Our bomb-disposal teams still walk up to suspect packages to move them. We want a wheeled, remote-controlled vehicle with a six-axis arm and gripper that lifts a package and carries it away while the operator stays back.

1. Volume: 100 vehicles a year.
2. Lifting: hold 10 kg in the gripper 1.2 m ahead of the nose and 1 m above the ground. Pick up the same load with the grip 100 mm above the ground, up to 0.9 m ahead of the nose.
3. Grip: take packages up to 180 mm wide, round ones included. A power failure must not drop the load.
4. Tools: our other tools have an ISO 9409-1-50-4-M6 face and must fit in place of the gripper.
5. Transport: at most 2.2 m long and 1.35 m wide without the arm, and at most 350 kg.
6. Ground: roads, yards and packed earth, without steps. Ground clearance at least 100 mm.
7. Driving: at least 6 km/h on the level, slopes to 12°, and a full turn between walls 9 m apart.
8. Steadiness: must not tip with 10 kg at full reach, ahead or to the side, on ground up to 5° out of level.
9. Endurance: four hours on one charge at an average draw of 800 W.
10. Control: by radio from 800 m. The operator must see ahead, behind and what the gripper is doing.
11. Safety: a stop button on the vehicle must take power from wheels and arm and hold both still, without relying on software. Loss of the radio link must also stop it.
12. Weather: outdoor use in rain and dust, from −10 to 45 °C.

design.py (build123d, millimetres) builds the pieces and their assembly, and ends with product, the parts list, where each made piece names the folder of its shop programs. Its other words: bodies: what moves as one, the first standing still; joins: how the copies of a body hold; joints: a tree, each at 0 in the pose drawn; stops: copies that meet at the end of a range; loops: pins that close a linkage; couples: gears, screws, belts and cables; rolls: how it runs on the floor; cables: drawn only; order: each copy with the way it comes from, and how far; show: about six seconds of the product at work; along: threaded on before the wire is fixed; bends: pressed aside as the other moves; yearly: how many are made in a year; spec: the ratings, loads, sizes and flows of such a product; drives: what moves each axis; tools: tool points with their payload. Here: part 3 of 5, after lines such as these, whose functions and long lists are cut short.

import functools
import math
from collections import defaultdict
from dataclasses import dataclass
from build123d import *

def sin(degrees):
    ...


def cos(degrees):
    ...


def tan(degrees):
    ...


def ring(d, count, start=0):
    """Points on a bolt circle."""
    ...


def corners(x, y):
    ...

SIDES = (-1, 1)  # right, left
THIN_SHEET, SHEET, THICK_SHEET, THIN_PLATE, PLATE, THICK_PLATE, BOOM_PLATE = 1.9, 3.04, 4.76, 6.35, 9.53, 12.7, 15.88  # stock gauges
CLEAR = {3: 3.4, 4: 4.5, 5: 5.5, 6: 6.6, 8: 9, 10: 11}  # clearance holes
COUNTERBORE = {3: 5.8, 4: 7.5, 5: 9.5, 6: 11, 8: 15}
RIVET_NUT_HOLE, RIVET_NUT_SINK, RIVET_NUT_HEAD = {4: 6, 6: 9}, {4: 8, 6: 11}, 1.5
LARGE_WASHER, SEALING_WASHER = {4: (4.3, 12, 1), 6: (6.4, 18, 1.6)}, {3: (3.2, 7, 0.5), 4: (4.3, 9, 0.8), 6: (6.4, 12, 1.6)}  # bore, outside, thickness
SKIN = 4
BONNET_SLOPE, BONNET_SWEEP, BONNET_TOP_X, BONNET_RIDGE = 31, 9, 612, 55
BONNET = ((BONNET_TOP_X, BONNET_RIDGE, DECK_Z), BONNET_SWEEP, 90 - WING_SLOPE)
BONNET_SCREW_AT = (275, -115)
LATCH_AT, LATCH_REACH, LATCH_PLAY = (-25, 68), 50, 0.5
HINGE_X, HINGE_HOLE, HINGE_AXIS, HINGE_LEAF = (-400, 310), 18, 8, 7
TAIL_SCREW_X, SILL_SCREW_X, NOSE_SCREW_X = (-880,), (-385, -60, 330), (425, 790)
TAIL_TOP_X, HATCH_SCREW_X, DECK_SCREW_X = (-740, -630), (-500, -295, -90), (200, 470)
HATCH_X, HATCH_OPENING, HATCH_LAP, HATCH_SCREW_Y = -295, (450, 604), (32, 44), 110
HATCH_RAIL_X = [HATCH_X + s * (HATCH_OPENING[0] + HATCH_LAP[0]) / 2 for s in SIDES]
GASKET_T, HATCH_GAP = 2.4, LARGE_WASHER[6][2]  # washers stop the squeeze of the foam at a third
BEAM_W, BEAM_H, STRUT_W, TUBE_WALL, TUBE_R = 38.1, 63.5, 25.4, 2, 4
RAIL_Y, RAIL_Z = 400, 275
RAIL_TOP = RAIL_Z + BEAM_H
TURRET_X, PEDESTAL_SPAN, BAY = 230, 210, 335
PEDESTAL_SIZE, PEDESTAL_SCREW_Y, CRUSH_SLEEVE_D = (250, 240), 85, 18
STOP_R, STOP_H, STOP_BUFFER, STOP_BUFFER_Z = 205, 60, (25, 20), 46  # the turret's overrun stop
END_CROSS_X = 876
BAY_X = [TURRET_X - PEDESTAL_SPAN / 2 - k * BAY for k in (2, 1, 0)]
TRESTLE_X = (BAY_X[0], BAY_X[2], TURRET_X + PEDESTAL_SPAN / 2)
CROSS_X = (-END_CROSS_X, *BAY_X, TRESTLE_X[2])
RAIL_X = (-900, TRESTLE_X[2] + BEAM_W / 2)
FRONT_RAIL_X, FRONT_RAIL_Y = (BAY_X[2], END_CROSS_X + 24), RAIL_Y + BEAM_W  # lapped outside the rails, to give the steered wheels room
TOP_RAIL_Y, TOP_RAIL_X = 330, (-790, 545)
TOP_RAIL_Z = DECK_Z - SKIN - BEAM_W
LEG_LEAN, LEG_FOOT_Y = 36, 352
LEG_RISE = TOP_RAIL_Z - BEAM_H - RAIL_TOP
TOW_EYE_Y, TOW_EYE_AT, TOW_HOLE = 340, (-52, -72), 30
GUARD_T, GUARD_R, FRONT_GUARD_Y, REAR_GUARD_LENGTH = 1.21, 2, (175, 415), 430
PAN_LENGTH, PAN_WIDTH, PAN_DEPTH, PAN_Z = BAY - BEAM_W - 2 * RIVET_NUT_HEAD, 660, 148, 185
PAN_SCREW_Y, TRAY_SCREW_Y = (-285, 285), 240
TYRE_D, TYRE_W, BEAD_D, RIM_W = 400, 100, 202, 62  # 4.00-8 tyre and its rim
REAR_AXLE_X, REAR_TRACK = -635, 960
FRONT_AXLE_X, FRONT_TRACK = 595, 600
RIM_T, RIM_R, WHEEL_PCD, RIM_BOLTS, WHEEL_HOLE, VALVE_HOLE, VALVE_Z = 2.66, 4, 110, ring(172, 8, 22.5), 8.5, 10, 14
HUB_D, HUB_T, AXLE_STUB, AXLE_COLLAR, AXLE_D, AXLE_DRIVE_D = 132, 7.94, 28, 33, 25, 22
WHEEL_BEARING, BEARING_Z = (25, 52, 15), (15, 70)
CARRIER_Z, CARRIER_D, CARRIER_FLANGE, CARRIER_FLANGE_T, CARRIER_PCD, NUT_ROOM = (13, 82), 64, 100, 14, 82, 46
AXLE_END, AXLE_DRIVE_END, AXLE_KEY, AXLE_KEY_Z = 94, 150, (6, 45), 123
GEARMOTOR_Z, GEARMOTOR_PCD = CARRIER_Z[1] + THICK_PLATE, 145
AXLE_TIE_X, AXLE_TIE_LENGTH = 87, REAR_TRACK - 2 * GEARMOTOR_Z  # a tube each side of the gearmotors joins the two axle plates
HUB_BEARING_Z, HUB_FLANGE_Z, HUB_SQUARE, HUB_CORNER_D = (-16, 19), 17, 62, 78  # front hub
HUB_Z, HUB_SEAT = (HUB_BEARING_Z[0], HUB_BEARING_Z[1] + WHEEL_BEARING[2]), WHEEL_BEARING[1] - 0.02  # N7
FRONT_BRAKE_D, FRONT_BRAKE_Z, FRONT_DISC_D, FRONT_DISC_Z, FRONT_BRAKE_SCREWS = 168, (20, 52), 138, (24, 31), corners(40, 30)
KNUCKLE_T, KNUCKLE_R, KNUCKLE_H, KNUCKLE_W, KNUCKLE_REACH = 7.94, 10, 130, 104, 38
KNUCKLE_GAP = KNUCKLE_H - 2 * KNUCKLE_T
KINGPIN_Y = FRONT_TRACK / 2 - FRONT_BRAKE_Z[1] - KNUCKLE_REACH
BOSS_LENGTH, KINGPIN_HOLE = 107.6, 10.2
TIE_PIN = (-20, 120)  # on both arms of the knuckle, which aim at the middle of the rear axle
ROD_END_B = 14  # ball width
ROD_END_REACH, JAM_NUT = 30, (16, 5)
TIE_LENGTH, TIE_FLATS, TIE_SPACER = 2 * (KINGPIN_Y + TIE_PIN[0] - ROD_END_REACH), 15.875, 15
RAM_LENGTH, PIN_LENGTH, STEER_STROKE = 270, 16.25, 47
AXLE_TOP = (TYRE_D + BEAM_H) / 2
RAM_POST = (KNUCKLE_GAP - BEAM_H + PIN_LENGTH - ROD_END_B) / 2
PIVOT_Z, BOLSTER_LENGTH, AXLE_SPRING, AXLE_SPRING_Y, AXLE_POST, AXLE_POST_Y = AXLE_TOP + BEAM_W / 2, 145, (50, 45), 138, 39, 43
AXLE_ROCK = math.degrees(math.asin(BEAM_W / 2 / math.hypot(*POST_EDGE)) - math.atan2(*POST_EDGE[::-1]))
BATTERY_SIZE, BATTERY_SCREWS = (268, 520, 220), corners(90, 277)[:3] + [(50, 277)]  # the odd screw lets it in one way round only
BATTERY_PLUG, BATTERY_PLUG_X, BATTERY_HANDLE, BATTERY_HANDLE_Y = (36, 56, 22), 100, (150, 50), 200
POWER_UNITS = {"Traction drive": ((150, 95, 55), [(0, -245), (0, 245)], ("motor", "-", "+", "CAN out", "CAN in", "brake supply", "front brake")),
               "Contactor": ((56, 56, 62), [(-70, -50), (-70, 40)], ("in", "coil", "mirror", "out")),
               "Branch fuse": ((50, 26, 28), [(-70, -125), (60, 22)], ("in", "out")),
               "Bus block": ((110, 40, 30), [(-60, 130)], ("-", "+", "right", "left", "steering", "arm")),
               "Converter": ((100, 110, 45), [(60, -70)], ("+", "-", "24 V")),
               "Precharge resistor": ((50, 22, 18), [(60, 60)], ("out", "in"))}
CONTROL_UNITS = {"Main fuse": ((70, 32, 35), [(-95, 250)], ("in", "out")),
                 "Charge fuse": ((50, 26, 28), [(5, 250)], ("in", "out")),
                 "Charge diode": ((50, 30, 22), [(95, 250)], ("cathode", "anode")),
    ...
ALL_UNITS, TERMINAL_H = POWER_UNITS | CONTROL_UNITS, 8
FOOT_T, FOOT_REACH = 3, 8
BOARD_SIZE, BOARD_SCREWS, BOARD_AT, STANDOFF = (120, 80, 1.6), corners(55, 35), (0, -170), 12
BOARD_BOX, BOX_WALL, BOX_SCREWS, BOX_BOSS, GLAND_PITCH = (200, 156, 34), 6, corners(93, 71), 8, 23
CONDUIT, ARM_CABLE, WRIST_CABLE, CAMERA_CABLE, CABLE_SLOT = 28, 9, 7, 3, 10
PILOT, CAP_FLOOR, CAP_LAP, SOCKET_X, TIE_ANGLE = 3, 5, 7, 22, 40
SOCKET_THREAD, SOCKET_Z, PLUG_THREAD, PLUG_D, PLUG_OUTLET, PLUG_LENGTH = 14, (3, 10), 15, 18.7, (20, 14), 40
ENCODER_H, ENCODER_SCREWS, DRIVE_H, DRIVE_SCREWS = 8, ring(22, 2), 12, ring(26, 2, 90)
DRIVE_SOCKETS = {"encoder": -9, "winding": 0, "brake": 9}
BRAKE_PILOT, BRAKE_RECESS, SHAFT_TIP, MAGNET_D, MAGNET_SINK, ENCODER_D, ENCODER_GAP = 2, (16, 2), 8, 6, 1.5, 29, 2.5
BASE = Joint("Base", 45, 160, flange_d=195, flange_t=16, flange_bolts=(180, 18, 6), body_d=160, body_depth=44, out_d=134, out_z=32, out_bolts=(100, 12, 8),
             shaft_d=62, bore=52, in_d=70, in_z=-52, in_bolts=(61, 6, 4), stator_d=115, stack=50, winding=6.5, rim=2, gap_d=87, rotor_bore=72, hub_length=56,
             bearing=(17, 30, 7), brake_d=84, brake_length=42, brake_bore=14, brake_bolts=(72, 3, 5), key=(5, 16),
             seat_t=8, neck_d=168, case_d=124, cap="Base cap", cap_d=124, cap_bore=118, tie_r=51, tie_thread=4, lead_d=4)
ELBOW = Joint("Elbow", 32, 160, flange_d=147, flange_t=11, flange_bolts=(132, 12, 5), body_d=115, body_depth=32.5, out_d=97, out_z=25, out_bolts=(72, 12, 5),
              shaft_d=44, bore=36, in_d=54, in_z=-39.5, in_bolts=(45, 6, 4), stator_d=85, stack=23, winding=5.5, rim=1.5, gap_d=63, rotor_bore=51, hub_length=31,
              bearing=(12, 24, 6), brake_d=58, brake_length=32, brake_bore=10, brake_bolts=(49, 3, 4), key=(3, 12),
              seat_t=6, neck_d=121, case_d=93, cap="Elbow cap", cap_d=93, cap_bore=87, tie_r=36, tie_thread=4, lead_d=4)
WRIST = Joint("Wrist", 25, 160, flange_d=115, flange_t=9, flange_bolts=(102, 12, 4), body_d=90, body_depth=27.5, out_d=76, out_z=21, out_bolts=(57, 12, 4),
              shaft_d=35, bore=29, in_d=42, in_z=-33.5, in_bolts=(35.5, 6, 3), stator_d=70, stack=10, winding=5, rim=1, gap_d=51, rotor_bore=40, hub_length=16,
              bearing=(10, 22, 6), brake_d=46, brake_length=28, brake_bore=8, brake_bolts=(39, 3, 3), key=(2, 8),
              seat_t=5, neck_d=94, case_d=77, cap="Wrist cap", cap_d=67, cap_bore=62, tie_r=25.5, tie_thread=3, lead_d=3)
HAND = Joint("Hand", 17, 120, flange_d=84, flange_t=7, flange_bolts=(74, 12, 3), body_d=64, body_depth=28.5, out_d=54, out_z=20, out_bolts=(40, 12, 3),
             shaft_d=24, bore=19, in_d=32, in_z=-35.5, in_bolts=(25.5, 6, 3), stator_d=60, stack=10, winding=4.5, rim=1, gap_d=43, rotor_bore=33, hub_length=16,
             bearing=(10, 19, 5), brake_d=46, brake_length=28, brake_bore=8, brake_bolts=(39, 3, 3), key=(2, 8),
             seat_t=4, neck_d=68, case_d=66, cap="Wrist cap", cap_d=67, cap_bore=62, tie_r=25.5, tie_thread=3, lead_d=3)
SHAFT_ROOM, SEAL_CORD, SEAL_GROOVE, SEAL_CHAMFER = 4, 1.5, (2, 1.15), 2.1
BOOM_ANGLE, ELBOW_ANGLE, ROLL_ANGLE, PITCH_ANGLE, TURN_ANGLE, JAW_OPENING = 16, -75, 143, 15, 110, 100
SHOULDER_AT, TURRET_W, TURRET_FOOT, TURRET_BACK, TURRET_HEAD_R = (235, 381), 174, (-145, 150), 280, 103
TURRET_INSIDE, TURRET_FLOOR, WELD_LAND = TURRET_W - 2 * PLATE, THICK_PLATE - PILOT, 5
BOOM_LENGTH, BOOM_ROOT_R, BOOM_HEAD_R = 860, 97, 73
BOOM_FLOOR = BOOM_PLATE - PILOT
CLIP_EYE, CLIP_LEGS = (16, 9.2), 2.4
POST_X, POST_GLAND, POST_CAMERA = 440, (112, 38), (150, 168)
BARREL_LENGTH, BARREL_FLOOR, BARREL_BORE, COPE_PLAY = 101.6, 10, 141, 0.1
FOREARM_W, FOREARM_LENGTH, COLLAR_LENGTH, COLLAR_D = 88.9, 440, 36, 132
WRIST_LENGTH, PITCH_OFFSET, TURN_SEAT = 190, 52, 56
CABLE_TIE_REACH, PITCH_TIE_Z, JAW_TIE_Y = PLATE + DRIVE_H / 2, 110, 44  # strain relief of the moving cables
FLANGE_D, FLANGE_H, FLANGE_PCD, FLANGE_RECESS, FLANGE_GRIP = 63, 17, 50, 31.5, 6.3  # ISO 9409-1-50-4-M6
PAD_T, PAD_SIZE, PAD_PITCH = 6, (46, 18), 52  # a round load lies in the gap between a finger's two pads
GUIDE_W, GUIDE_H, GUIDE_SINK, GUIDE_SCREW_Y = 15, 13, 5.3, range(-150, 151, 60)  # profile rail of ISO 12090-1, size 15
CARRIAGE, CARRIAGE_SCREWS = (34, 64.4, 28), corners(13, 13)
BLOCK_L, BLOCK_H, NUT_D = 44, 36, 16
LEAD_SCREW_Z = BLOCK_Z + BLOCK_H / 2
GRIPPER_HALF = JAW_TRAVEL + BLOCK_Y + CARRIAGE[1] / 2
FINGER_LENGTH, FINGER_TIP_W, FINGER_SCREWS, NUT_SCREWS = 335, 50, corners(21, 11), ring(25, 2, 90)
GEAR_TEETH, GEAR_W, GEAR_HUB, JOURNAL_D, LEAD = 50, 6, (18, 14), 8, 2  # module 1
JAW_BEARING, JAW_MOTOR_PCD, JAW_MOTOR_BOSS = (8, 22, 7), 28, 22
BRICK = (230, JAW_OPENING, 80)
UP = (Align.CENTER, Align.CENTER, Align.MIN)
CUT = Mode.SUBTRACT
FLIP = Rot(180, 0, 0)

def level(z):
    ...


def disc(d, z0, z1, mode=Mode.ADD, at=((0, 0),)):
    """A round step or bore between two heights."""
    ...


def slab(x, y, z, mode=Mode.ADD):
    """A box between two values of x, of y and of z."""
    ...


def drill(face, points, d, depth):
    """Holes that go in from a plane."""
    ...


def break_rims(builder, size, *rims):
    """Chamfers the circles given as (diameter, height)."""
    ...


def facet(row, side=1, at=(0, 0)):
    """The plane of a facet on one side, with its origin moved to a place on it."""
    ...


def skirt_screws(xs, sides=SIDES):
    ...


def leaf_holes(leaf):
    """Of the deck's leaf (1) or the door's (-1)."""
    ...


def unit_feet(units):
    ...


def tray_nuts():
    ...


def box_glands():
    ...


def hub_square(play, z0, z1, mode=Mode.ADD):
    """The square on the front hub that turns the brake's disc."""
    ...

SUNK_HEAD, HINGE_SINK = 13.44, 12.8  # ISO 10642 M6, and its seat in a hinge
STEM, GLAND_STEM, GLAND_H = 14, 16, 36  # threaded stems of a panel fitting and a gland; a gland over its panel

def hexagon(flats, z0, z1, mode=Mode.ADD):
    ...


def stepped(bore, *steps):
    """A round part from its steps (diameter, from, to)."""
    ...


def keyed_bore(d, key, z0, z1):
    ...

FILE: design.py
def make_traction_gearmotor():
    with BuildPart() as motor:
        with BuildSketch():
            RectangleRounded(126, 126, 12)
        extrude(amount=12)
        disc(NUT_ROOM - 0.04, -2, 0)
        disc(115, 0, 115)
        disc(124, 115, 240)
        disc(100, 240, 285)
        break_rims(motor, 4, (124, 115), (124, 240), (100, 285))
        slab((-25, 25), (-25, 25), (285, 300))  # terminal box
        slab((-5, 5), (0, 150), (257, 267))  # the brake's release lever, drawn fixed
        disc(40.1, -2, 60, CUT)
        disc(8, 0, 12, CUT, ring(GEARMOTOR_PCD, 4, 45))
    return motor.part


def make_traction_output():
    with BuildPart() as output:
        disc(40, 0, 59.9)
        keyed_bore(AXLE_DRIVE_D, AXLE_KEY, 0, 60)
    return output.part


def make_front_brake():
    low, high = FRONT_BRAKE_Z
    with BuildPart() as brake:
        disc(FRONT_BRAKE_D, low, high)
        disc(HUB_CORNER_D + 4, low, high, CUT)
        break_rims(brake, 1, (FRONT_BRAKE_D, low), (FRONT_BRAKE_D, high))
        disc(FRONT_DISC_D + 2, *FRONT_DISC_Z, CUT)
        disc(14, high, high + 10, at=ring(FRONT_DISC_D, 2))  # release screws, drawn fixed
        drill(level(high), FRONT_BRAKE_SCREWS, 8, 14)
    return brake.part


def make_front_brake_disc():
    with BuildPart() as rotor:
        disc(FRONT_DISC_D, *FRONT_DISC_Z)
        hub_square(0.2, *FRONT_DISC_Z, CUT)
    return rotor.part


def make_steering_actuator():
    """From its rear eye along z, with the pin along x."""
    with BuildPart() as case:
        with BuildSketch(level(20)):
            with Locations((0, 21.5)):
                SlotOverall(95, 52, rotation=90)
        extrude(amount=30)
        disc(33, 50, 182)
        disc(50, 50, 130, at=[(0, 43)])
        slab((-7.9, 7.9), (-11, 11), (-11, 20))
        disc(20.1, 55, 182, CUT)
        drill(Plane.YZ.offset(8), [(0, 0)], 10.05, 16)
    return case.part


def make_steering_actuator_rod():
    with BuildPart() as rod:
        disc(20, 55 + STEER_STROKE, RAM_LENGTH - ROD_END_REACH)
        drill(level(RAM_LENGTH - ROD_END_REACH), [(0, 0)], 10, 24)
    return rod.part


def make_reducer_housing(j):
    with BuildPart() as case:
        disc(j.body_d, -j.body_depth, j.out_z - PILOT - 1)
        break_rims(case, 0.8, (j.body_d, -j.body_depth), (j.body_d, j.out_z - PILOT - 1))
        disc(j.flange_d, 0, j.flange_t)
        disc(CLEAR[j.flange_bolts[2]], 0, j.flange_t, CUT, ring(*j.flange_bolts[:2]))
        disc(j.out_d + 0.9, 2, j.out_z, CUT)
        disc(j.shaft_d + 0.9, -j.body_depth, 2, CUT)
    return case.part


def make_reducer_output(j):
    with BuildPart() as output:
        disc(j.out_d, 2.3, j.out_z)
        break_rims(output, 0.5, (j.out_d, j.out_z))
        drill(level(j.out_z), ring(*j.out_bolts[:2]), j.out_bolts[2], 1.5 * j.out_bolts[2])
        disc(j.shaft_d + 0.9, 0, j.out_z, CUT)
    return output.part


def make_reducer_input(j):
    with BuildPart() as shaft:
        disc(j.shaft_d, j.in_z, j.out_z + 1)
        disc(j.in_d, j.in_z, -j.body_depth - 0.4)
        disc(j.in_bolts[2], j.in_z, j.in_z + 4.5, CUT, ring(*j.in_bolts[:2]))
        disc(j.bore, j.in_z, j.out_z + 1, CUT)
    return shaft.part


def make_stator(j):
    with BuildPart() as stator:
        disc(j.stator_d, 0, j.stack)
        disc(j.stator_d - 2 * j.rim - 2, -j.winding, j.stack + j.winding)
        disc(j.gap_d + 2.6, -j.winding, 0, CUT)
        disc(j.gap_d + 2.6, j.stack, j.stack + j.winding, CUT)
        disc(j.gap_d, 0, j.stack, CUT)
    return stator.part


def make_rotor(j):
    return stepped(j.rotor_bore, (j.gap_d - 1.2, 0, j.stack + 4))


def make_brake(j):
    """Hangs below its steel flange at z = 0."""
    with BuildPart() as brake:
        disc(j.brake_d, -j.brake_length, 0)
        break_rims(brake, 0.6, (j.brake_d, -j.brake_length))
        disc(j.brake_bolts[0] - 8, -9, -5, CUT)
        disc(j.brake_bore + 9, -6 - j.key[1], 0, CUT)
        disc(j.brake_bore + 1, -j.brake_length, 0, CUT)
        disc(BRAKE_RECESS[0], -j.brake_length, BRAKE_RECESS[1] - j.brake_length, CUT)
        disc(CLEAR[j.brake_bolts[2]], -j.brake_length, 0, CUT, ring(*j.brake_bolts[:2], 30))
        disc(3, -j.brake_length, 6 - j.brake_length, CUT, ENCODER_SCREWS)
    return brake.part


def make_brake_disc(j):
    with BuildPart() as rotor:
        disc(j.brake_bolts[0] - 10, -9, -5)
        disc(j.brake_bore + 8, -5 - j.key[1], -5)
        keyed_bore(j.brake_bore, j.key, -j.brake_length, 0)
    return rotor.part


def make_encoder():
    with BuildPart() as head:
        disc(ENCODER_D, 0, ENCODER_H)
        disc(10, 0, 3.5, CUT)
        disc(CLEAR[3], 0, ENCODER_H, CUT, ENCODER_SCREWS)
    return head.part


def make_encoder_magnet():
    return stepped(0, (MAGNET_D, 0, 2.5))


def make_flange_seal(j):
    with BuildPart() as seal:
        Torus((j.body_d + SEAL_CORD) / 2, SEAL_CORD / 2)
    return seal.part


def make_cap_seal(j):
    with BuildPart() as seal:
        Torus((j.cap_bore - 0.1 + SEAL_CORD) / 2 - SEAL_GROOVE[1], SEAL_CORD / 2)
    return seal.part


def make_servo_drive():
    with BuildPart() as drive:
        Box(30, 35, 6, align=UP)
        Box(28, 20, DRIVE_H, align=UP)
        for x in DRIVE_SOCKETS.values():  # keyed sockets with their plugs
            slab((x - 2.5, x + 2.5), (10, 12), (7, DRIVE_H))
        disc(3, 0, 6, CUT, DRIVE_SCREWS)
    return drive.part


def make_gripper_drive():
    """Potted to its full height, with its sealed plugs as one piece."""
    with BuildPart() as drive:
        Box(30, 35, DRIVE_H, align=UP)
        disc(3, 0, 6, CUT, DRIVE_SCREWS)
    return drive.part


def make_bus_socket():
    with BuildPart() as socket:
        disc(SOCKET_THREAD, -CAP_FLOOR, 0)
        hexagon(17, 0, SOCKET_Z[0])
        disc(PLUG_THREAD, *SOCKET_Z)
    return socket.part


def make_bus_plug(angled):
    with BuildPart() as plug:  # with its coupling nut as one piece
        disc(PLUG_D, SOCKET_Z[0], PLUG_OUTLET[1] + 9 if angled else PLUG_LENGTH)
        if angled:
            with Locations(Pos(0, 0, PLUG_OUTLET[1]) * Rot(0, 90, 0)):
                Cylinder(7, PLUG_OUTLET[0], align=UP)
        disc(PLUG_THREAD, 0, SOCKET_Z[1] + 1, CUT)
    return plug.part


def make_guide_rail():
    with BuildPart() as rail:
        Box(GUIDE_W, 2 * GRIPPER_HALF - 2, GUIDE_H, align=UP)
        for s in SIDES:
            slab((s * (GUIDE_W / 2 - 1.5), s * GUIDE_W), (-GRIPPER_HALF, GRIPPER_HALF), (6, 10), CUT)
        disc(CLEAR[4], 0, GUIDE_H, CUT, [(0, y) for y in GUIDE_SCREW_Y])
        drill(level(GUIDE_H), [(0, y) for y in GUIDE_SCREW_Y], COUNTERBORE[4], GUIDE_SINK)
    return rail.part


def make_guide_carriage():
    width, length, height = CARRIAGE
    with BuildPart() as carriage:
        slab((-width / 2, width / 2), (-length / 2, length / 2), (3, height))
        Box(GUIDE_W + 0.06, length, GUIDE_H + 0.03, align=UP, mode=CUT)
        for s in SIDES:
            slab((s * (GUIDE_W / 2 - 1.4), s * GUIDE_W), (-length / 2, length / 2), (6.03, 9.97))
        drill(level(height), CARRIAGE_SCREWS, 4, 5)
    return carriage.part


def flat_on_shaft(z0, z1):
    slab((JOURNAL_D / 2 - 1, JOURNAL_D), (-JOURNAL_D, JOURNAL_D), (z0, z1), CUT)


def make_lead_screw():
    end = GRIPPER_HALF + PLATE + GEAR_HUB[1] + 1
    with BuildPart() as screw:
        disc(10, -GRIPPER_HALF + 0.1, GRIPPER_HALF - 0.1)
        disc(JOURNAL_D, -GRIPPER_HALF - JAW_BEARING[2], end)
        flat_on_shaft(end - GEAR_HUB[1], end)
    return screw.part


def make_lead_nut():
    with BuildPart() as nut:
        with BuildSketch():
            SlotOverall(34, 20, rotation=90)
        extrude(amount=7)
        disc(NUT_D, -20, 0)
        disc(10.1, -20, 7, CUT)
        disc(4, 0, 7, CUT, NUT_SCREWS)
    return nut.part


def make_jaw_gearmotor():
    with BuildPart() as motor:
        disc(36, -33, 0)
        disc(35.8, -130, 0)
        disc(JAW_MOTOR_BOSS, 0, 2.5)
        disc(JOURNAL_D + 0.1, -10, 2.5, CUT)
        disc(3, -7, 0, CUT, ring(JAW_MOTOR_PCD, 4, 45))
    return motor.part


def make_jaw_gearmotor_shaft():
    with BuildPart() as shaft:
        disc(JOURNAL_D, -9.9, 24)
        flat_on_shaft(9, 24)
    return shaft.part


def make_battery():
    length, width, height = BATTERY_SIZE
    with BuildPart() as battery:
        Box(length, width, height, align=UP)
        fillet(battery.edges().filter_by(Axis.Z), 12)
        Box(length - 50, width + 64, FOOT_T, align=UP)
        with Locations((BATTERY_PLUG_X, 0, height)):  # the polarised socket and its plug as one
            Box(*BATTERY_PLUG, align=UP)
        with BuildSketch(*[Plane.XZ.offset(s * BATTERY_HANDLE_Y) for s in SIDES]):
            with Locations((0, height)):
                RectangleRounded(BATTERY_HANDLE[0], 2 * BATTERY_HANDLE[1], 24)
                RectangleRounded(BATTERY_HANDLE[0] - 24, 2 * BATTERY_HANDLE[1] - 24, 12, mode=CUT)
        extrude(amount=10, both=True)
        disc(7, 0, FOOT_T, CUT, BATTERY_SCREWS)
    return battery.part


def terminals(piece):
    (length, _, _), _, names = ALL_UNITS[piece]
    return {name: (length * ((k + 0.5) / len(names) - 0.5), 0) for k, name in enumerate(names)}


def make_cased_unit(piece):
    """A case on two feet, with its terminals on top."""
    length, width, height = ALL_UNITS[piece][0]
    with BuildPart() as unit:
        Box(length, width, height, align=UP)
        fillet(unit.edges().filter_by(Axis.Z), 5)
        Box(length + 4 * FOOT_REACH, min(width - 10, 30), FOOT_T, align=UP)
        disc(11, height, height + TERMINAL_H, at=terminals(piece).values())  # booted studs and sealed plugs alike
        disc(CLEAR[4] + 0.5, 0, FOOT_T, CUT, ring(length + 2 * FOOT_REACH, 2))
    return unit.part


def panel_fitting(*steps, top_r=0, bore=0):
    """A round head on an M22 stem."""
    with BuildPart() as fitting:
        disc(22, -STEM, 0)
        for step in steps:
            disc(*step)
        if top_r:
            fillet(fitting.edges().group_by(Axis.Z)[-1], top_r)
        if bore:
            disc(bore, -STEM, 100, CUT)
    return fitting.part


def dome(d, z0, z1, r):
    with BuildPart() as lens:
        disc(d, z0, z1)
        fillet(lens.edges().group_by(Axis.Z)[-1], r)
    return lens.part


def make_lamp_bezel():
    return panel_fitting((66, 0, 12), top_r=5)


def make_lamp_lens():
    return dome(46, 12, 18, 5)


def make_beacon_base():
    return panel_fitting((84, 0, 28), top_r=3)


def make_beacon_lens():
    return dome(76, 28, 112, 22)


def make_stop_button():
    return panel_fitting((30, 0, 10), (18, 10, 20), (40, 20, 32), top_r=8)


def make_reset_button():
    return panel_fitting((30, 0, 8), (22, 8, 12), top_r=2)


def make_antenna():
    return panel_fitting((28, 0, 34), top_r=10)


def make_charge_socket():
    return panel_fitting((40, 0, 4), (34, 4, 16), top_r=3)


def make_button_camera():
    return panel_fitting((32, 0, 14), (20, 14, 20), top_r=4)


def make_conduit_gland():
    with BuildPart() as gland:
        disc(25, -GLAND_STEM, 14)
        hexagon(32, 0, 8)
        disc(36, 14, GLAND_H)
        fillet(gland.edges().group_by(Axis.Z)[-1], 3)
        disc(19, -GLAND_STEM, GLAND_H, CUT)
    return gland.part


def make_cable_gland():
    with BuildPart() as gland:
        disc(12, -STEM, 0)
        hexagon(15, 0, 5)
        disc(14.5, 5, 21)
        fillet(gland.edges().group_by(Axis.Z)[-1], 3)
        disc(7, -STEM, 21, CUT)
    return gland.part


def make_isolator():
    with BuildPart() as switch:
        disc(22, -STEM - 12, 0)
        disc(60, 0, 14)
        slab((-30, 30), (-6, 6), (14, 36))
        fillet(switch.edges().group_by(Axis.Z)[-1], 4)
    return switch.part


def make_driving_camera():
    with BuildPart() as camera:
        with Locations(Pos(0, 0, 68) * Rot(-BONNET_SLOPE, 0, 0)):
            Box(84, 100, 66)
        fillet(camera.edges(), 12)
        with Locations(Pos(0, 0, 68) * Rot(90 - BONNET_SLOPE, 0, 0)):
            Cylinder(25, 66, align=UP)
            with Locations((0, 0, 58)):
                Cylinder(20, 10, align=UP, mode=CUT)
        disc(22, -STEM, 0)
        disc(80, 0, 12)
        disc(46, 12, 55)
    return camera.part


def make_boom_camera():
    with BuildPart() as camera:
        with Locations(Pos(12, 0, 14) * Rot(0, 90, 0)):
            Cylinder(11, 76)
        Box(38, 10, 8, align=UP)
        disc(3, 0, 6, CUT, ring(26, 2))
    return camera.part


def make_cable_tie():
    with BuildPart() as tie:
        with BuildSketch():
            for strap, mode in ((1, Mode.ADD), (0, CUT)):
                Circle(WRIST_CABLE / 2 + strap, mode=mode)
                Rectangle(WRIST_CABLE + 2 * strap, CABLE_TIE_REACH + strap, align=(Align.CENTER, Align.MAX), mode=mode)
        extrude(amount=1.25, both=True)
    return tie.part


def make_cable_clip():
    with BuildPart() as clip:
        slab((-5, 5), (-5, CLIP_EYE[0]), (0, CLIP_LEGS))
        with Locations(Pos(0, *CLIP_EYE) * Rot(0, 90, 0)):
            Cylinder(CLIP_EYE[1] - 0.1, 10)
            Cylinder(8, 10, mode=CUT)
        disc(4.4, 0, CLIP_LEGS, CUT)
    return clip.part


def make_hinge_leaf(leaf):
    """The deck's leaf (1) carries the long barrel and the pin, the door's (-1) the short barrel."""
    pin = Pos(0, 0, HINGE_AXIS) * Rot(0, 90, 0)
    x0, x1 = (-30, 7.2) if leaf > 0 else (7.4, 30)
    with BuildPart() as hinge:
        slab((-30, 30), (leaf * (HINGE_AXIS + 0.3), leaf * 30), (0, HINGE_LEAF))
        fillet(hinge.edges().filter_by(Axis.Z).group_by(lambda e: abs(e.center().Y))[-1], 3)
        slab((x0, x1), (0, leaf * 10), (0, HINGE_LEAF))
        with Locations(pin * Pos(0, 0, x0)):
            Cylinder(HINGE_AXIS - 0.1, x1 - x0, align=UP)
        with Locations(pin):
            Cylinder(4 if leaf > 0 else 4.03, 60, mode=Mode.ADD if leaf > 0 else CUT)
        with Locations(*[(x, y, HINGE_LEAF) for x, y in leaf_holes(leaf)]):
            CounterSinkHole(3.2, HINGE_SINK / 2, counter_sink_angle=90)
    return hinge.part


def make_latch_housing():
    return panel_fitting((30, 0, 5), top_r=2, bore=12.1)


def make_latch_handle():
    with BuildPart() as handle:
        slab((-22, 22), (-6, 6), (8, 24))
        fillet(handle.edges().filter_by(Axis.Y), 5)
        disc(16, 5.05, 12)
        disc(12, -STEM - 0.1, 8)
        slab((-4, 4), (-4, 4), (-STEM - 2.9, 0))
        disc(6, -STEM - 3, -5, CUT)
    return handle.part


def make_latch_tongue():
    with BuildPart() as tongue:
        slab((-9, 9), (-26, 10), (-STEM - 3.1, -STEM - 0.1))
        slab((-9, 9), (-26, -23), (-STEM - 3.1, -SKIN - LATCH_PLAY))
        slab((-9, 9), (-LATCH_REACH, -23), (-SKIN - LATCH_PLAY - 3, -SKIN - LATCH_PLAY))
        slab((-4, 4), (-4, 4), (-STEM - 4, 0), CUT)
    return tongue.part


def make_brick():
    with BuildPart() as brick:
        Box(*BRICK)
        chamfer(brick.edges().filter_by(Axis.Y), 12)
    return brick.part


# ================================================================ PLACES, JOINS AND ORDER OF ASSEMBLY
PLACES, BODIES = defaultdict(list), defaultdict(list, chassis=[])
JOINS, JOINTS, COUPLES, LOOPS, STOPS, BENDS, DRIVES, ORDER, WHEELS, JOINT_SEATS = ([] for _ in range(10))
SCREW_KINDS = {"ISO4762": "Cap screw", "ISO7380": "Button screw", "ISO10642": "Countersunk screw", "ISO4026": "Set screw"}
SCREWS = {}
SHAFT_PLUGS = {BASE: "Blanking plug", ELBOW: "Elbow blanking plug", WRIST: "Wrist blanking plug"}
WORLD, SIDEWAYS, ACROSS = Pos(), Rot(90, 0, 0), Rot(0, 0, 90)
OUT_BELOW = (0, 0, -300)
PLUS_X, MINUS_X, PLUS_Y, MINUS_Y, ABOVE, BELOW = (1, 0, 0), (-1, 0, 0), (0, 1, 0), (0, -1, 0), (0, 0, 1), (0, 0, -1)


def lift(z):
    return Pos(0, 0, z)


def spin(degrees):
    return Rot(0, 0, degrees)


# The arm's chain: AT_Jn is the seat of a reducer, the others are links.
AT_J1 = Pos(TURRET_X, 0, TOP_RAIL_Z + THICK_PLATE + BASE.seat_t)
AT_TURRET = AT_J1 * lift(BASE.out_z)
AT_J2 = AT_TURRET * SIDEWAYS * Pos(*SHOULDER_AT, TURRET_W / 2 + BASE.seat_t)
AT_BOOM = AT_J2 * lift(BASE.out_z) * spin(BOOM_ANGLE)
AT_J3 = AT_BOOM * Pos(BOOM_LENGTH, 0, -ELBOW.out_z) * spin(ELBOW_ANGLE)
AT_FOREARM = AT_J3 * lift(-ELBOW.seat_t - BARREL_LENGTH / 2)
AT_J4 = AT_FOREARM * Pos(FOREARM_LENGTH - WRIST.out_z, 0) * Rot(0, 90, 0)
AT_WRIST = AT_J4 * lift(WRIST.out_z) * spin(ROLL_ANGLE)
AT_J5 = AT_WRIST * Pos(PITCH_OFFSET + WRIST.out_z, 0, WRIST_LENGTH) * Rot(0, -90, 0)
AT_HAND = AT_J5 * lift(WRIST.out_z) * spin(PITCH_ANGLE)
AT_J6 = AT_HAND * Pos(TURN_SEAT, 0, PITCH_OFFSET) * Rot(0, 90, 0)
AT_FLANGE = AT_J6 * lift(HAND.out_z) * spin(TURN_ANGLE)
AT_GRIPPER = AT_FLANGE * lift(FLANGE_H)
AT_BATTERY, AT_POWER = (Pos(x + BAY / 2, 0, PAN_Z + SHEET) for x in BAY_X[:2])

AT_TRAY = Pos(BAY_X[1] + BAY / 2, 0, RAIL_TOP + RIVET_NUT_HEAD + SHEET)
AT_BOARD = AT_TRAY * Pos(*BOARD_AT, STANDOFF - SHEET) * ACROSS
AT_BOX = AT_TRAY * Pos(*BOARD_AT, HATCH_GAP) * ACROSS
AT_STOP = Pos(TURRET_X - STOP_R, 0, TOP_RAIL_Z + THICK_PLATE)
AT_TURRET_BACK = AT_TURRET * Plane((TURRET_FOOT[0] + WELD_LAND, 0, 0), x_dir=MINUS_Y, z_dir=MINUS_X).location
AT_POST = AT_BOOM * Pos(POST_X, 0, BOOM_FLOOR - THIN_SHEET - THICK_SHEET)
AT_BOOM_GLAND = AT_POST * Pos(0, *POST_GLAND) * Rot(0, -90, 0)
AT_PIVOT = Plane((FRONT_AXLE_X, 0, PIVOT_Z), x_dir=PLUS_Y, z_dir=PLUS_X).location
AT_RAM = Pos(FRONT_AXLE_X - TIE_PIN[1], RAM_LENGTH - KINGPIN_Y - TIE_PIN[0], AXLE_TOP - PIN_LENGTH / 2) * SIDEWAYS * ACROSS
GRIP_Z = LEAD_SCREW_Z + FINGER_LENGTH - (PAD_PITCH + PAD_SIZE[1]) / 2 - 3


def point(frame, *local):
    return list((frame * Pos(*local)).position) if local else list(frame.position)


def way(frame, local=ABOVE):
    return list((frame * Pos(*local)).position - frame.position)


def copy(piece, body, at):
    PLACES[piece].append(at)
    BODIES[body].append(f"{piece}-{len(PLACES[piece])}")
    return BODIES[body][-1]


def put(steps, names, frame=WORLD, side=ABOVE, travel=60):
    """One step: the copies come from that side of the frame. travel is a distance, or a distance and the further moves outward."""
    route = {"path": [[travel[0] * c for c in way(frame, side)], *travel[1:]]} if isinstance(travel, tuple) else {"from": way(frame, side), "travel": travel}
    steps.append({"put": list(names), **(route if steps else {})})


def fit(steps, piece, body, at, side=ABOVE, travel=60, join=None, to=()):
    name = copy(piece, body, at)
    put(steps, [name], at, side, travel)
    JOINS.extend([name, other, join] for other in to)
    return name


def fit_group(steps, name, group, frame=WORLD, side=ABOVE, travel=60):
    steps.append({"group": name, "steps": group})
    put(steps, ["@" + name], frame, side, travel)


def on_face(frame, points):
    return [frame * Pos(*p) for p in points]


def under_face(frame, points):
    return [frame * Pos(*p) * FLIP for p in points]


def fit_all(steps, piece, body, places, travel=60, join=None, to=None):
    """Like copies that all come from above their own place."""
    names = [copy(piece, body, at) for at in places]
    put(steps, names, places[0], ABOVE, travel)
    JOINS.extend([name, to, join] for name in names if join)
    return names


def screw_in(steps, body, d, length, places, standard="ISO4762", travel=None):
    piece = f"{SCREW_KINDS[standard]} M{d}x{length}" + (", nylon lock patch" if standard in ("ISO7380", "ISO10642") else ", thread lock")  # liquid lock would crack the ASA panels
    SCREWS[piece] = (standard, d, length)
    return fit_all(steps, piece, body, places, travel or length + 2)


def screw_with_washer(steps, body, d, length, places, standard="ISO7380", sealed=False, travel=None):
    """On ASA an M6 takes only 2 N m and an M4 0.6 N m, so that the panel can slide; the screw's lock patch keeps it from turning."""
    kind, sizes = ("Sealing", SEALING_WASHER) if sealed else ("Large", LARGE_WASHER)
    fit_all(steps, f"{kind} washer M{d}", body, places, travel or 3)
    screw_in(steps, body, d, length, [at * lift(sizes[d][2]) for at in places], standard, travel)


def set_rivet_nuts(steps, piece, body, places, tube):
    fit_all(steps, piece, body, places, 15, "crimp", tube)  # the neck folds to a collar behind the wall


def fit_panel_part(steps, piece, body, at, thickness, *way_out):
    name = fit(steps, piece, body, at, travel=2 * STEM)
    fit(steps, "Gland nut" if piece == "Conduit gland" else "Panel nut", body, at * lift(-thickness) * FLIP, travel=(2 * STEM - thickness, *way_out))
    return name


def tie_cable(body, at, to):
    name = copy("Cable tie", body, at)
    ORDER.append({"put": [name], "in_place": "tied"})
    JOINS.append([name, to, "tie"])


def hinge(name, on, moves, frame, axis=ABOVE, **more):
    JOINTS.append({"name": name, "type": "hinge", "on": on, "moves": moves, "at": point(frame), "axis": way(frame, axis), **more})


def wheel_place(x, track, side):
    """z points inboard and y up."""
    return Plane((x, side * track / 2, TYRE_D / 2), x_dir=(side, 0, 0), z_dir=(0, -side, 0)).location


def lay_frame():
    def weld(piece, at, to, side=ABOVE, travel=60):
        return fit(ORDER, piece, "chassis", at, side, travel, "weld", to)

    middle = RAIL_Z + BEAM_H / 2
    rails = {-1: weld("Rail", Pos(0, -RAIL_Y, middle), [])}
    cross = {x: weld("Cross tube", Pos(x, 0, middle) * ACROSS, [rails[-1]]) for x in CROSS_X}
    rails[1] = weld("Rail", Pos(0, RAIL_Y, middle), cross.values(), PLUS_Y)
    front_rails = {s: weld("Front rail", Pos(0, s * FRONT_RAIL_Y, middle), [rails[s]], (0, s, 0)) for s in SIDES}
    front = weld("Front cross tube", Pos(END_CROSS_X, 0, middle) * ACROSS, front_rails.values())
    spine = weld("Spine", Pos((TRESTLE_X[2] + END_CROSS_X) / 2, 0, middle), [cross[TRESTLE_X[2]], front])
    for s, end in zip(SIDES, (Rot(0, 180, 0), WORLD)):
        bolster = weld("Bolster", Pos(FRONT_AXLE_X, 0, middle) * spin(s * 90), [spine])
        weld("Axle post", Pos(FRONT_AXLE_X, s * AXLE_POST_Y, RAIL_Z - AXLE_POST / 2) * Rot(0, 90, 0), [bolster], PLUS_X)
        weld("Pivot cheek", AT_PIVOT * end * lift(KNUCKLE_GAP / 2), [spine], MINUS_Y)
        weld("Tow eye", Pos(-END_CROSS_X, s * TOW_EYE_Y + THIN_PLATE / 2, RAIL_Z) * SIDEWAYS, [cross[-END_CROSS_X]], MINUS_X)
    weld("Bumper bar", WORLD, [front], BELOW)
    beams, clinched, top_rails, axle_plates = [], [], [], []
    for x in TRESTLE_X:
        places = [Plane((x, s * (LEG_FOOT_Y - LEG_RISE / 2 * tan(LEG_LEAN)), RAIL_TOP + LEG_RISE / 2), x_dir=(0, -s * sin(LEG_LEAN), cos(LEG_LEAN)), z_dir=(0, s * cos(LEG_LEAN), sin(LEG_LEAN))) for s in SIDES]
        legs = [weld("Trestle leg", p.location, [cross[x]], (cos(LEG_LEAN), 0, sin(LEG_LEAN))) for p in places]
        beams.append(weld("Deck beam", Pos(x, 0, TOP_RAIL_Z - BEAM_H / 2) * ACROSS, legs))
    for x, beam in zip(TRESTLE_X[1:], beams[1:]):
        for s in SIDES:
            weld("Crush sleeve", Pos(x, s * PEDESTAL_SCREW_Y, TOP_RAIL_Z - BEAM_H), [beam], travel=70)
    for s in SIDES:
        top_rails.append(weld("Top rail", Pos(0, s * TOP_RAIL_Y, TOP_RAIL_Z + BEAM_W / 2), beams))
        axle_plates.append(weld("Axle plate", wheel_place(REAR_AXLE_X, REAR_TRACK, s) * lift(CARRIER_Z[1]), [rails[s]], MINUS_Y))
        weld("Rear mudguard", Pos(REAR_AXLE_X, s * RAIL_Y, RAIL_TOP) * spin(s * 90), [rails[s]])
        weld("Front mudguard", Pos(RAIL_X[1], s * sum(FRONT_GUARD_Y) / 2), [cross[TRESTLE_X[2]]], PLUS_X)
        seat = facet(BONNET, s, BONNET_SCREW_AT).offset(-SKIN)
        clinched.append((weld("Bonnet tab", Pos(seat.origin) * spin(s * BONNET_SWEEP), top_rails[-1:], BELOW), seat))
        for x in TAIL_SCREW_X + SILL_SCREW_X + NOSE_SCREW_X:
            clinched.append((weld("Outrigger", Pos(x, 0) * spin(s * 90), [(front_rails if x > FRONT_RAIL_X[0] else rails)[s]], BELOW), skirt_screws([x], [s])[0].offset(-SKIN)))
    for s in SIDES:
        weld("Axle tie", Pos(REAR_AXLE_X + s * AXLE_TIE_X, 0, TYRE_D / 2) * ACROSS, axle_plates, BELOW, 110)
    hatch_rails = [weld("Hatch rail", Pos(x, 0, TOP_RAIL_Z + BEAM_W / 2) * ACROSS, top_rails) for x in HATCH_RAIL_X]
    for bracket, seat in clinched:
        fit(ORDER, "Clinch nut M6", "chassis", seat.location * lift(-THICK_SHEET) * FLIP, ABOVE, 3, "press", [bracket])
    for s, rail in zip(SIDES, top_rails):
        places = on_face(lift(TOP_RAIL_Z + BEAM_W), [(x, s * TOP_RAIL_Y) for x in TAIL_TOP_X + HATCH_SCREW_X + DECK_SCREW_X])
        set_rivet_nuts(ORDER, "Flush rivet nut M6", "chassis", places, rail)
    for x, rail in zip(HATCH_RAIL_X, hatch_rails):
        set_rivet_nuts(ORDER, "Flush rivet nut M6", "chassis", [Pos(x, s * HATCH_SCREW_Y, TOP_RAIL_Z + BEAM_W) for s in SIDES], rail)
    for k, x in enumerate(BAY_X):
        for s in ((1,), SIDES, (-1,))[k]:
            set_rivet_nuts(ORDER, "Rivet nut M6", "chassis", [Pos(x + s * BEAM_W / 2, y, middle) * Rot(0, s * 90, 0) for y in PAN_SCREW_Y], cross[x])
        if k:
            set_rivet_nuts(ORDER, "Rivet nut M6", "chassis", [Pos(x, s * TRAY_SCREW_Y, RAIL_TOP) for s in SIDES], cross[x])
    steps, bolts = [], corners(PEDESTAL_SPAN / 2, PEDESTAL_SCREW_Y)
    plate = fit(steps, "Pedestal plate", "chassis", Pos(TURRET_X, 0, TOP_RAIL_Z))
    fit(steps, "Stop block", "chassis", AT_STOP, ABOVE, 10, "weld", [plate])
    fit_group(ORDER, "pedestal", steps)
    screw_in(ORDER, "chassis", 10, 90, on_face(Pos(TURRET_X, 0, TOP_RAIL_Z + THICK_PLATE), bolts))
    fit_all(ORDER, "Lock nut M10", "chassis", under_face(Pos(TURRET_X, 0, TOP_RAIL_Z - BEAM_H), bolts), 16)


def bolt_through(body, at, grip, length, *way_out):
    """An M10 screw whose head bears at the place given, and its lock nut."""
    screw_in(ORDER, body, 10, length, [at])
    fit(ORDER, "Lock nut M10", body, at * lift(-grip) * FLIP, ABOVE, (length - grip + 1, *way_out))


def lay_front_axle():
    body, steps = "axle beam", []
    for s in SIDES:
        seat = Pos(FRONT_AXLE_X, s * AXLE_SPRING_Y, RAIL_Z)
        BENDS.append([fit(ORDER, "Axle spring", "chassis", seat * FLIP, ABOVE, 30), "Axle beam-1"])
        fit(ORDER, "Lock nut M10", "chassis", seat * lift(TUBE_WALL), ABOVE, (28, (0, s * 60, 0)))
    beam = fit(steps, "Axle beam", body, Pos(FRONT_AXLE_X, 0, TYRE_D / 2) * ACROSS)
    fit(steps, "Actuator lug", body, Pos(AT_RAM.position) * lift(PIN_LENGTH / 2), ABOVE, 20, "weld", [beam])
    places = [(Pos(FRONT_AXLE_X, s * KINGPIN_Y, TYRE_D / 2), (0, s, 0)) for s in SIDES] + [(AT_PIVOT, PLUS_Y)]
    bosses = [fit(steps, "Kingpin boss", body, at, side, 20, "weld", [beam]) for at, side in places]
    for boss, (at, _) in zip(bosses, places):
        for end in (WORLD, FLIP):
            fit(steps, "Kingpin bush", body, at * end * lift(BOSS_LENGTH / 2), ABOVE, 15, "press", [boss])
    fit(steps, "Kingpin sleeve", "chassis", AT_PIVOT * lift(-KNUCKLE_GAP / 2), ABOVE, 125)
    fit_group(ORDER, body, steps, WORLD, BELOW, 120)
    bolt_through("chassis", AT_PIVOT * lift(KNUCKLE_H / 2), KNUCKLE_H, 150)
    hinge("axle rock", "chassis", body, AT_PIVOT, range=[-AXLE_ROCK, AXLE_ROCK])
    STOPS.extend({"joint": "axle rock", "at": s * AXLE_ROCK, "between": [beam, f"Axle post-{k}"]} for k, s in enumerate(SIDES, 1))


def build_rear_hub(wheel, at):
    """Carrier, bearings, spacers and axle, built on the bench."""
    steps, shaft = [], []
    fit(steps, "Bearing carrier", "chassis", at)
    stub = fit(shaft, "Rear axle", wheel, at)
    fit(shaft, "Hub flange", wheel, at * lift(RIM_T), BELOW, 25, "weld", [stub])
    for z in BEARING_Z:
        rings = [copy("Wheel bearing outer ring", "chassis", at * lift(z)), copy("Wheel bearing inner ring", wheel, at * lift(z))]
        put(steps, rings, at, ABOVE, 75)
        JOINS.append([rings[1], stub, "press"])  # the outer rings slide in, and are shut in between shoulder, spacer and plate
        if z == BEARING_Z[0]:
            fit(steps, "Outer spacer", "chassis", at * lift(z + WHEEL_BEARING[2]), ABOVE, 60)
            fit(steps, "Inner spacer", wheel, at * lift(z + WHEEL_BEARING[2]), ABOVE, 60)
    fit_group(steps, f"{wheel} axle", shaft, at, BELOW, AXLE_DRIVE_END)
    fit(steps, "Axle lock nut", wheel, at * lift(BEARING_Z[1] + WHEEL_BEARING[2]), ABOVE, 70)
    fit(steps, "Axle key", wheel, at * Pos(AXLE_DRIVE_D / 2, 0, AXLE_KEY_Z), PLUS_X, 8)
    hinge(wheel, "chassis", wheel, Pos(at.position), PLUS_Y)
    return steps


def build_knuckle(wheel, body, at, fork):
    """Fork, stub axle, brake and hub, built on the bench."""
    steps, inside = [], []
    knuckle = fit(steps, "Knuckle", body, fork)
    fit(steps, "Front axle", body, at, BELOW, 10, "weld", [knuckle])
    brake = [copy("Front brake", body, at), copy("Front brake disc", wheel, at)]
    put(steps, brake, at, BELOW, 105)
    screw_in(steps, body, 8, 20, on_face(at * lift(FRONT_BRAKE_Z[1] + KNUCKLE_T), FRONT_BRAKE_SCREWS))
    hub = fit(inside, "Front hub", wheel, at)
    for z, side in zip(HUB_BEARING_Z, (BELOW, ABOVE)):
        rings = [copy("Wheel bearing outer ring", wheel, at * lift(z)), copy("Wheel bearing inner ring", body, at * lift(z))]
        put(inside, rings, at, side, 20)
        JOINS.append([rings[0], hub, "press"])
        if side == BELOW:
            fit(inside, "Hub spacer", body, at * lift(z + WHEEL_BEARING[2]), ABOVE, 60)
    fit_group(steps, f"{wheel} hub", inside, at, BELOW, 85)
    fit(steps, "Axle lock nut", body, at * lift(HUB_Z[0]) * FLIP, ABOVE, 15)
    hinge(wheel, body, wheel, Pos(at.position), PLUS_Y, holds_by=brake)
    return steps


def fit_wheel(wheel, at, screw_length, *way_out):
    steps = []
    fit(steps, "Rim half", wheel, at * FLIP)
    tyre = copy("Tyre", wheel, at)
    steps.append({"put": [tyre], "from": way(at), "travel": TYRE_W})
    fit(steps, "Rim half", wheel, at, ABOVE, 60)
    screw_in(steps, wheel, 8, 20, under_face(at * lift(-RIM_T), RIM_BOLTS))
    fit_all(steps, "Lock nut M8", wheel, on_face(at * lift(RIM_T), RIM_BOLTS), 16)
    fit_group(ORDER, wheel, steps, at, BELOW, (*way_out, (0, 0, -450)))
    screw_in(ORDER, wheel, 8, screw_length, under_face(at * lift(-RIM_T), ring(WHEEL_PCD, 4)))
    WHEELS.append([wheel, tyre])


def fit_rod_end(steps, body, ball_body, at):
    """With its jam nut, into the end of a rod that lies along +x of the place."""
    group, eye = [], at * Plane((0, 0, 0), x_dir=MINUS_Y, z_dir=MINUS_X).location
    put(group, [copy("Rod end", body, eye), copy("Rod end ball", ball_body, eye)])
    fit(group, "Jam nut M10", body, at * Pos(ROD_END_REACH - JAM_NUT[1], 0) * Rot(0, 90, 0), ABOVE, 25)
    fit_group(steps, f"rod end {len(PLACES['Rod end'])}", group, at, MINUS_X, 20)


def lay_running_gear():
    for s, hand in zip(SIDES, ("right", "left")):
        wheel, at = f"{hand} rear wheel", wheel_place(REAR_AXLE_X, REAR_TRACK, s)
        fit_group(ORDER, f"{wheel} hub", build_rear_hub(wheel, at), at, BELOW, 110)
        screw_in(ORDER, "chassis", 8, 16, on_face(at * lift(GEARMOTOR_Z - 8.4), ring(CARRIER_PCD, 4, 45)), travel=(100, OUT_BELOW))
        motor = [copy("Traction gearmotor", "chassis", at * lift(GEARMOTOR_Z)), copy("Traction gearmotor output", wheel, at * lift(GEARMOTOR_Z))]
        put(ORDER, motor, at, ABOVE, (60, OUT_BELOW))
        screw_in(ORDER, "chassis", 8, 25, under_face(at * lift(CARRIER_Z[1]), ring(GEARMOTOR_PCD, 4, 45)))
        fit_wheel(wheel, at, 16, 50)
        DRIVES.append({"joint": wheel, "by": motor, "rated": 130, "peak": 260, "speed": 600, "brake": True})

        wheel, body, at = f"{hand} front wheel", f"{hand} knuckle", wheel_place(FRONT_AXLE_X, FRONT_TRACK, s)
        pin = Pos(FRONT_AXLE_X, s * KINGPIN_Y, TYRE_D / 2)
        hinge(f"{hand} kingpin", "axle beam", body, pin, range=[-27, 27])  # the actuator's stroke ends the swing just inside this range
        fit(ORDER, "Kingpin sleeve", body, pin * lift(-KNUCKLE_GAP / 2), ABOVE, 125)
        fit_group(ORDER, body, build_knuckle(wheel, body, at, pin * (FLIP if s < 0 else WORLD) * ACROSS), at, BELOW, (60, OUT_BELOW))
        bolt_through(body, pin * lift(KNUCKLE_H / 2), KNUCKLE_H, 150)
        fit_wheel(wheel, at, 20, 68, (0, 0, -100), (0, s * 10, -25))


def lay_steering():
    """The actuator works on the right knuckle's upper arm, and the tie rod joins the lower arms. The balls' tilt only takes up errors of build"""
    ram = [copy("Steering actuator", "steering actuator", AT_RAM), copy("Steering actuator rod", "steering rod", AT_RAM)]
    steps, rod_eye = [], Pos(*point(AT_RAM, 0, 0, RAM_LENGTH))
    put(steps, ram)
    fit_rod_end(steps, "steering rod", "right knuckle", rod_eye * ACROSS)
    fit_group(ORDER, "steering actuator", steps, WORLD, MINUS_X, (40, OUT_BELOW))
    fit(ORDER, "Steering pin, thread lock", "axle beam", Pos(AT_RAM.position) * lift(PIN_LENGTH / 2) * FLIP, ABOVE, 32)
    fit(ORDER, "Actuator post", "right knuckle", rod_eye * lift(ROD_END_B / 2), MINUS_X, (40, OUT_BELOW))
    bolt_through("right knuckle", rod_eye * lift(ROD_END_B / 2 + RAM_POST + KNUCKLE_T), ROD_END_B + RAM_POST + KNUCKLE_T, 65, (-40, 0, 0), OUT_BELOW)
    steps, middle = [], Pos(FRONT_AXLE_X - TIE_PIN[1], 0, (TYRE_D - KNUCKLE_GAP + ROD_END_B) / 2 + TIE_SPACER)
    eyes = {f"{hand} knuckle": middle * spin(-s * 90) * Pos(-TIE_LENGTH / 2 - ROD_END_REACH, 0) for s, hand in zip(SIDES, ("right", "left"))}
    fit(steps, "Tie rod", "tie rod", middle * ACROSS)
    for body, eye in eyes.items():
        fit_rod_end(steps, "tie rod", body, eye)
        fit(ORDER, "Tie rod spacer", body, Pos(eye.position) * lift(-ROD_END_B / 2 - TIE_SPACER), MINUS_X, (40, OUT_BELOW))
    fit_group(ORDER, "tie rod", steps, WORLD, MINUS_X, (40, OUT_BELOW))
    for body, eye in eyes.items():
        fit(ORDER, "Lock nut M10", body, Pos(eye.position) * lift(ROD_END_B / 2), MINUS_X, (40, OUT_BELOW))
        screw_in(ORDER, body, 10, 55, [eye * lift(-ROD_END_B / 2 - TIE_SPACER - KNUCKLE_T) * FLIP])
    hinge("tie rod", "right knuckle", "tie rod", eyes["right knuckle"])
    hinge("actuator swing", "axle beam", "steering actuator", Pos(AT_RAM.position))
    JOINTS.append({"name": "steering", "type": "slide", "on": "steering actuator", "moves": "steering rod", "at": point(rod_eye), "axis": way(AT_RAM), "range": [-STEER_STROKE, STEER_STROKE]})
    LOOPS.append({"between": ["tie rod", "left knuckle"], "at": point(eyes["left knuckle"]), "axis": ABOVE})
    LOOPS.append({"between": ["steering rod", "right knuckle"], "at": point(rod_eye), "axis": ABOVE})
    DRIVES.append({"joint": "steering", "by": ram, "rated": 1500, "peak": 2000, "speed": 25, "brake": True})


def lay_electrics():
    def fit_units(steps, at, units):
        for piece, (_, places, _) in units.items():
            fit_all(steps, piece, "chassis", on_face(at, places))
        screw_in(steps, "chassis", 4, 10, on_face(at * lift(FOOT_T), unit_feet(units)))

    for piece, at, nut, nuts in (("Battery pan", AT_BATTERY, "Clinch nut M6", BATTERY_SCREWS), ("Power pan", AT_POWER, "Clinch nut M4", unit_feet(POWER_UNITS))):
        steps = []
        tub = fit(steps, piece, "chassis", at * lift(-SHEET))
        for turn in (0, 180):
            fit(steps, "Pan end", "chassis", at * lift(-SHEET) * spin(turn) * SIDEWAYS * lift(PAN_WIDTH / 2 - WELD_LAND - SHEET), ABOVE, 10, "weld", [tub])
        fit_all(steps, nut, "chassis", under_face(at * lift(-SHEET), nuts), 3, "press", tub)
        if piece == "Power pan":
            fit_units(steps, at, POWER_UNITS)
        fit_group(ORDER, piece.lower(), steps, WORLD, BELOW, 70)
        for s in SIDES:
            wall = Pos(at.position.X + s * (PAN_LENGTH / 2 - SHEET), 0, RAIL_Z + BEAM_H / 2) * Rot(0, -s * 90, 0)
            screw_panel(on_face(wall, [(0, y) for y in PAN_SCREW_Y]), (40, (0, 0, 500)))
    steps = []
    tray = fit(steps, "Control tray", "chassis", AT_TRAY * lift(-SHEET) * ACROSS)
    fit_all(steps, "Clinch nut M4", "chassis", under_face(AT_TRAY * lift(-SHEET), tray_nuts()), 3, "press", tray)
    fit_all(steps, "Board standoff", "chassis", on_face(AT_BOARD * lift(-STANDOFF), BOARD_SCREWS), 5, "press", tray)
    fit_units(steps, AT_TRAY, CONTROL_UNITS)
    fit_group(ORDER, "control tray", steps, WORLD, ABOVE, (10, (-40, 0, 0), (0, -900, 0)))
    screw_panel(on_face(AT_TRAY, corners(BAY / 2, TRAY_SCREW_Y)), (75, (-50, 0, 0), (0, 0, 400)))
    fit(ORDER, "Control board", "chassis", AT_BOARD)
    screw_in(ORDER, "chassis", 3, 10, on_face(AT_BOARD * lift(BOARD_SIZE[2]), BOARD_SCREWS))
    steps, lid = [], AT_BOX * lift(BOARD_BOX[2] + HATCH_GAP)
    box = fit(steps, "Board box", "chassis", AT_BOX)
    for at in (AT_BOX * FLIP, AT_BOX * lift(BOARD_BOX[2])):
        fit(steps, "Board gasket", "chassis", at, ABOVE, 10, "glue", [box])
    for wall in box_glands():
        fit(steps, "Cable gland", "chassis", AT_BOX * wall.location, ABOVE, STEM + 2)
        fit(steps, "Cable gland nut", "chassis", AT_BOX * wall.location * lift(-BOX_WALL) * FLIP, ABOVE, (STEM, (0, 0, 50)))
    fit_group(ORDER, "board box", steps, WORLD, ABOVE, (60, (0, -600, 0)))
    fit(ORDER, "Board cover", "chassis", lid)
    screw_in(ORDER, "chassis", 4, 50, on_face(lid * lift(SHEET), BOX_SCREWS))
    fit(ORDER, "Battery", "chassis", AT_BATTERY, ABOVE, 600)
    screw_in(ORDER, "chassis", 6, 12, on_face(AT_BATTERY * lift(FOOT_T), BATTERY_SCREWS))


def screw_panel(places, travel=None):
    screw_with_washer(ORDER, "chassis", 6, 16, places, travel=travel)
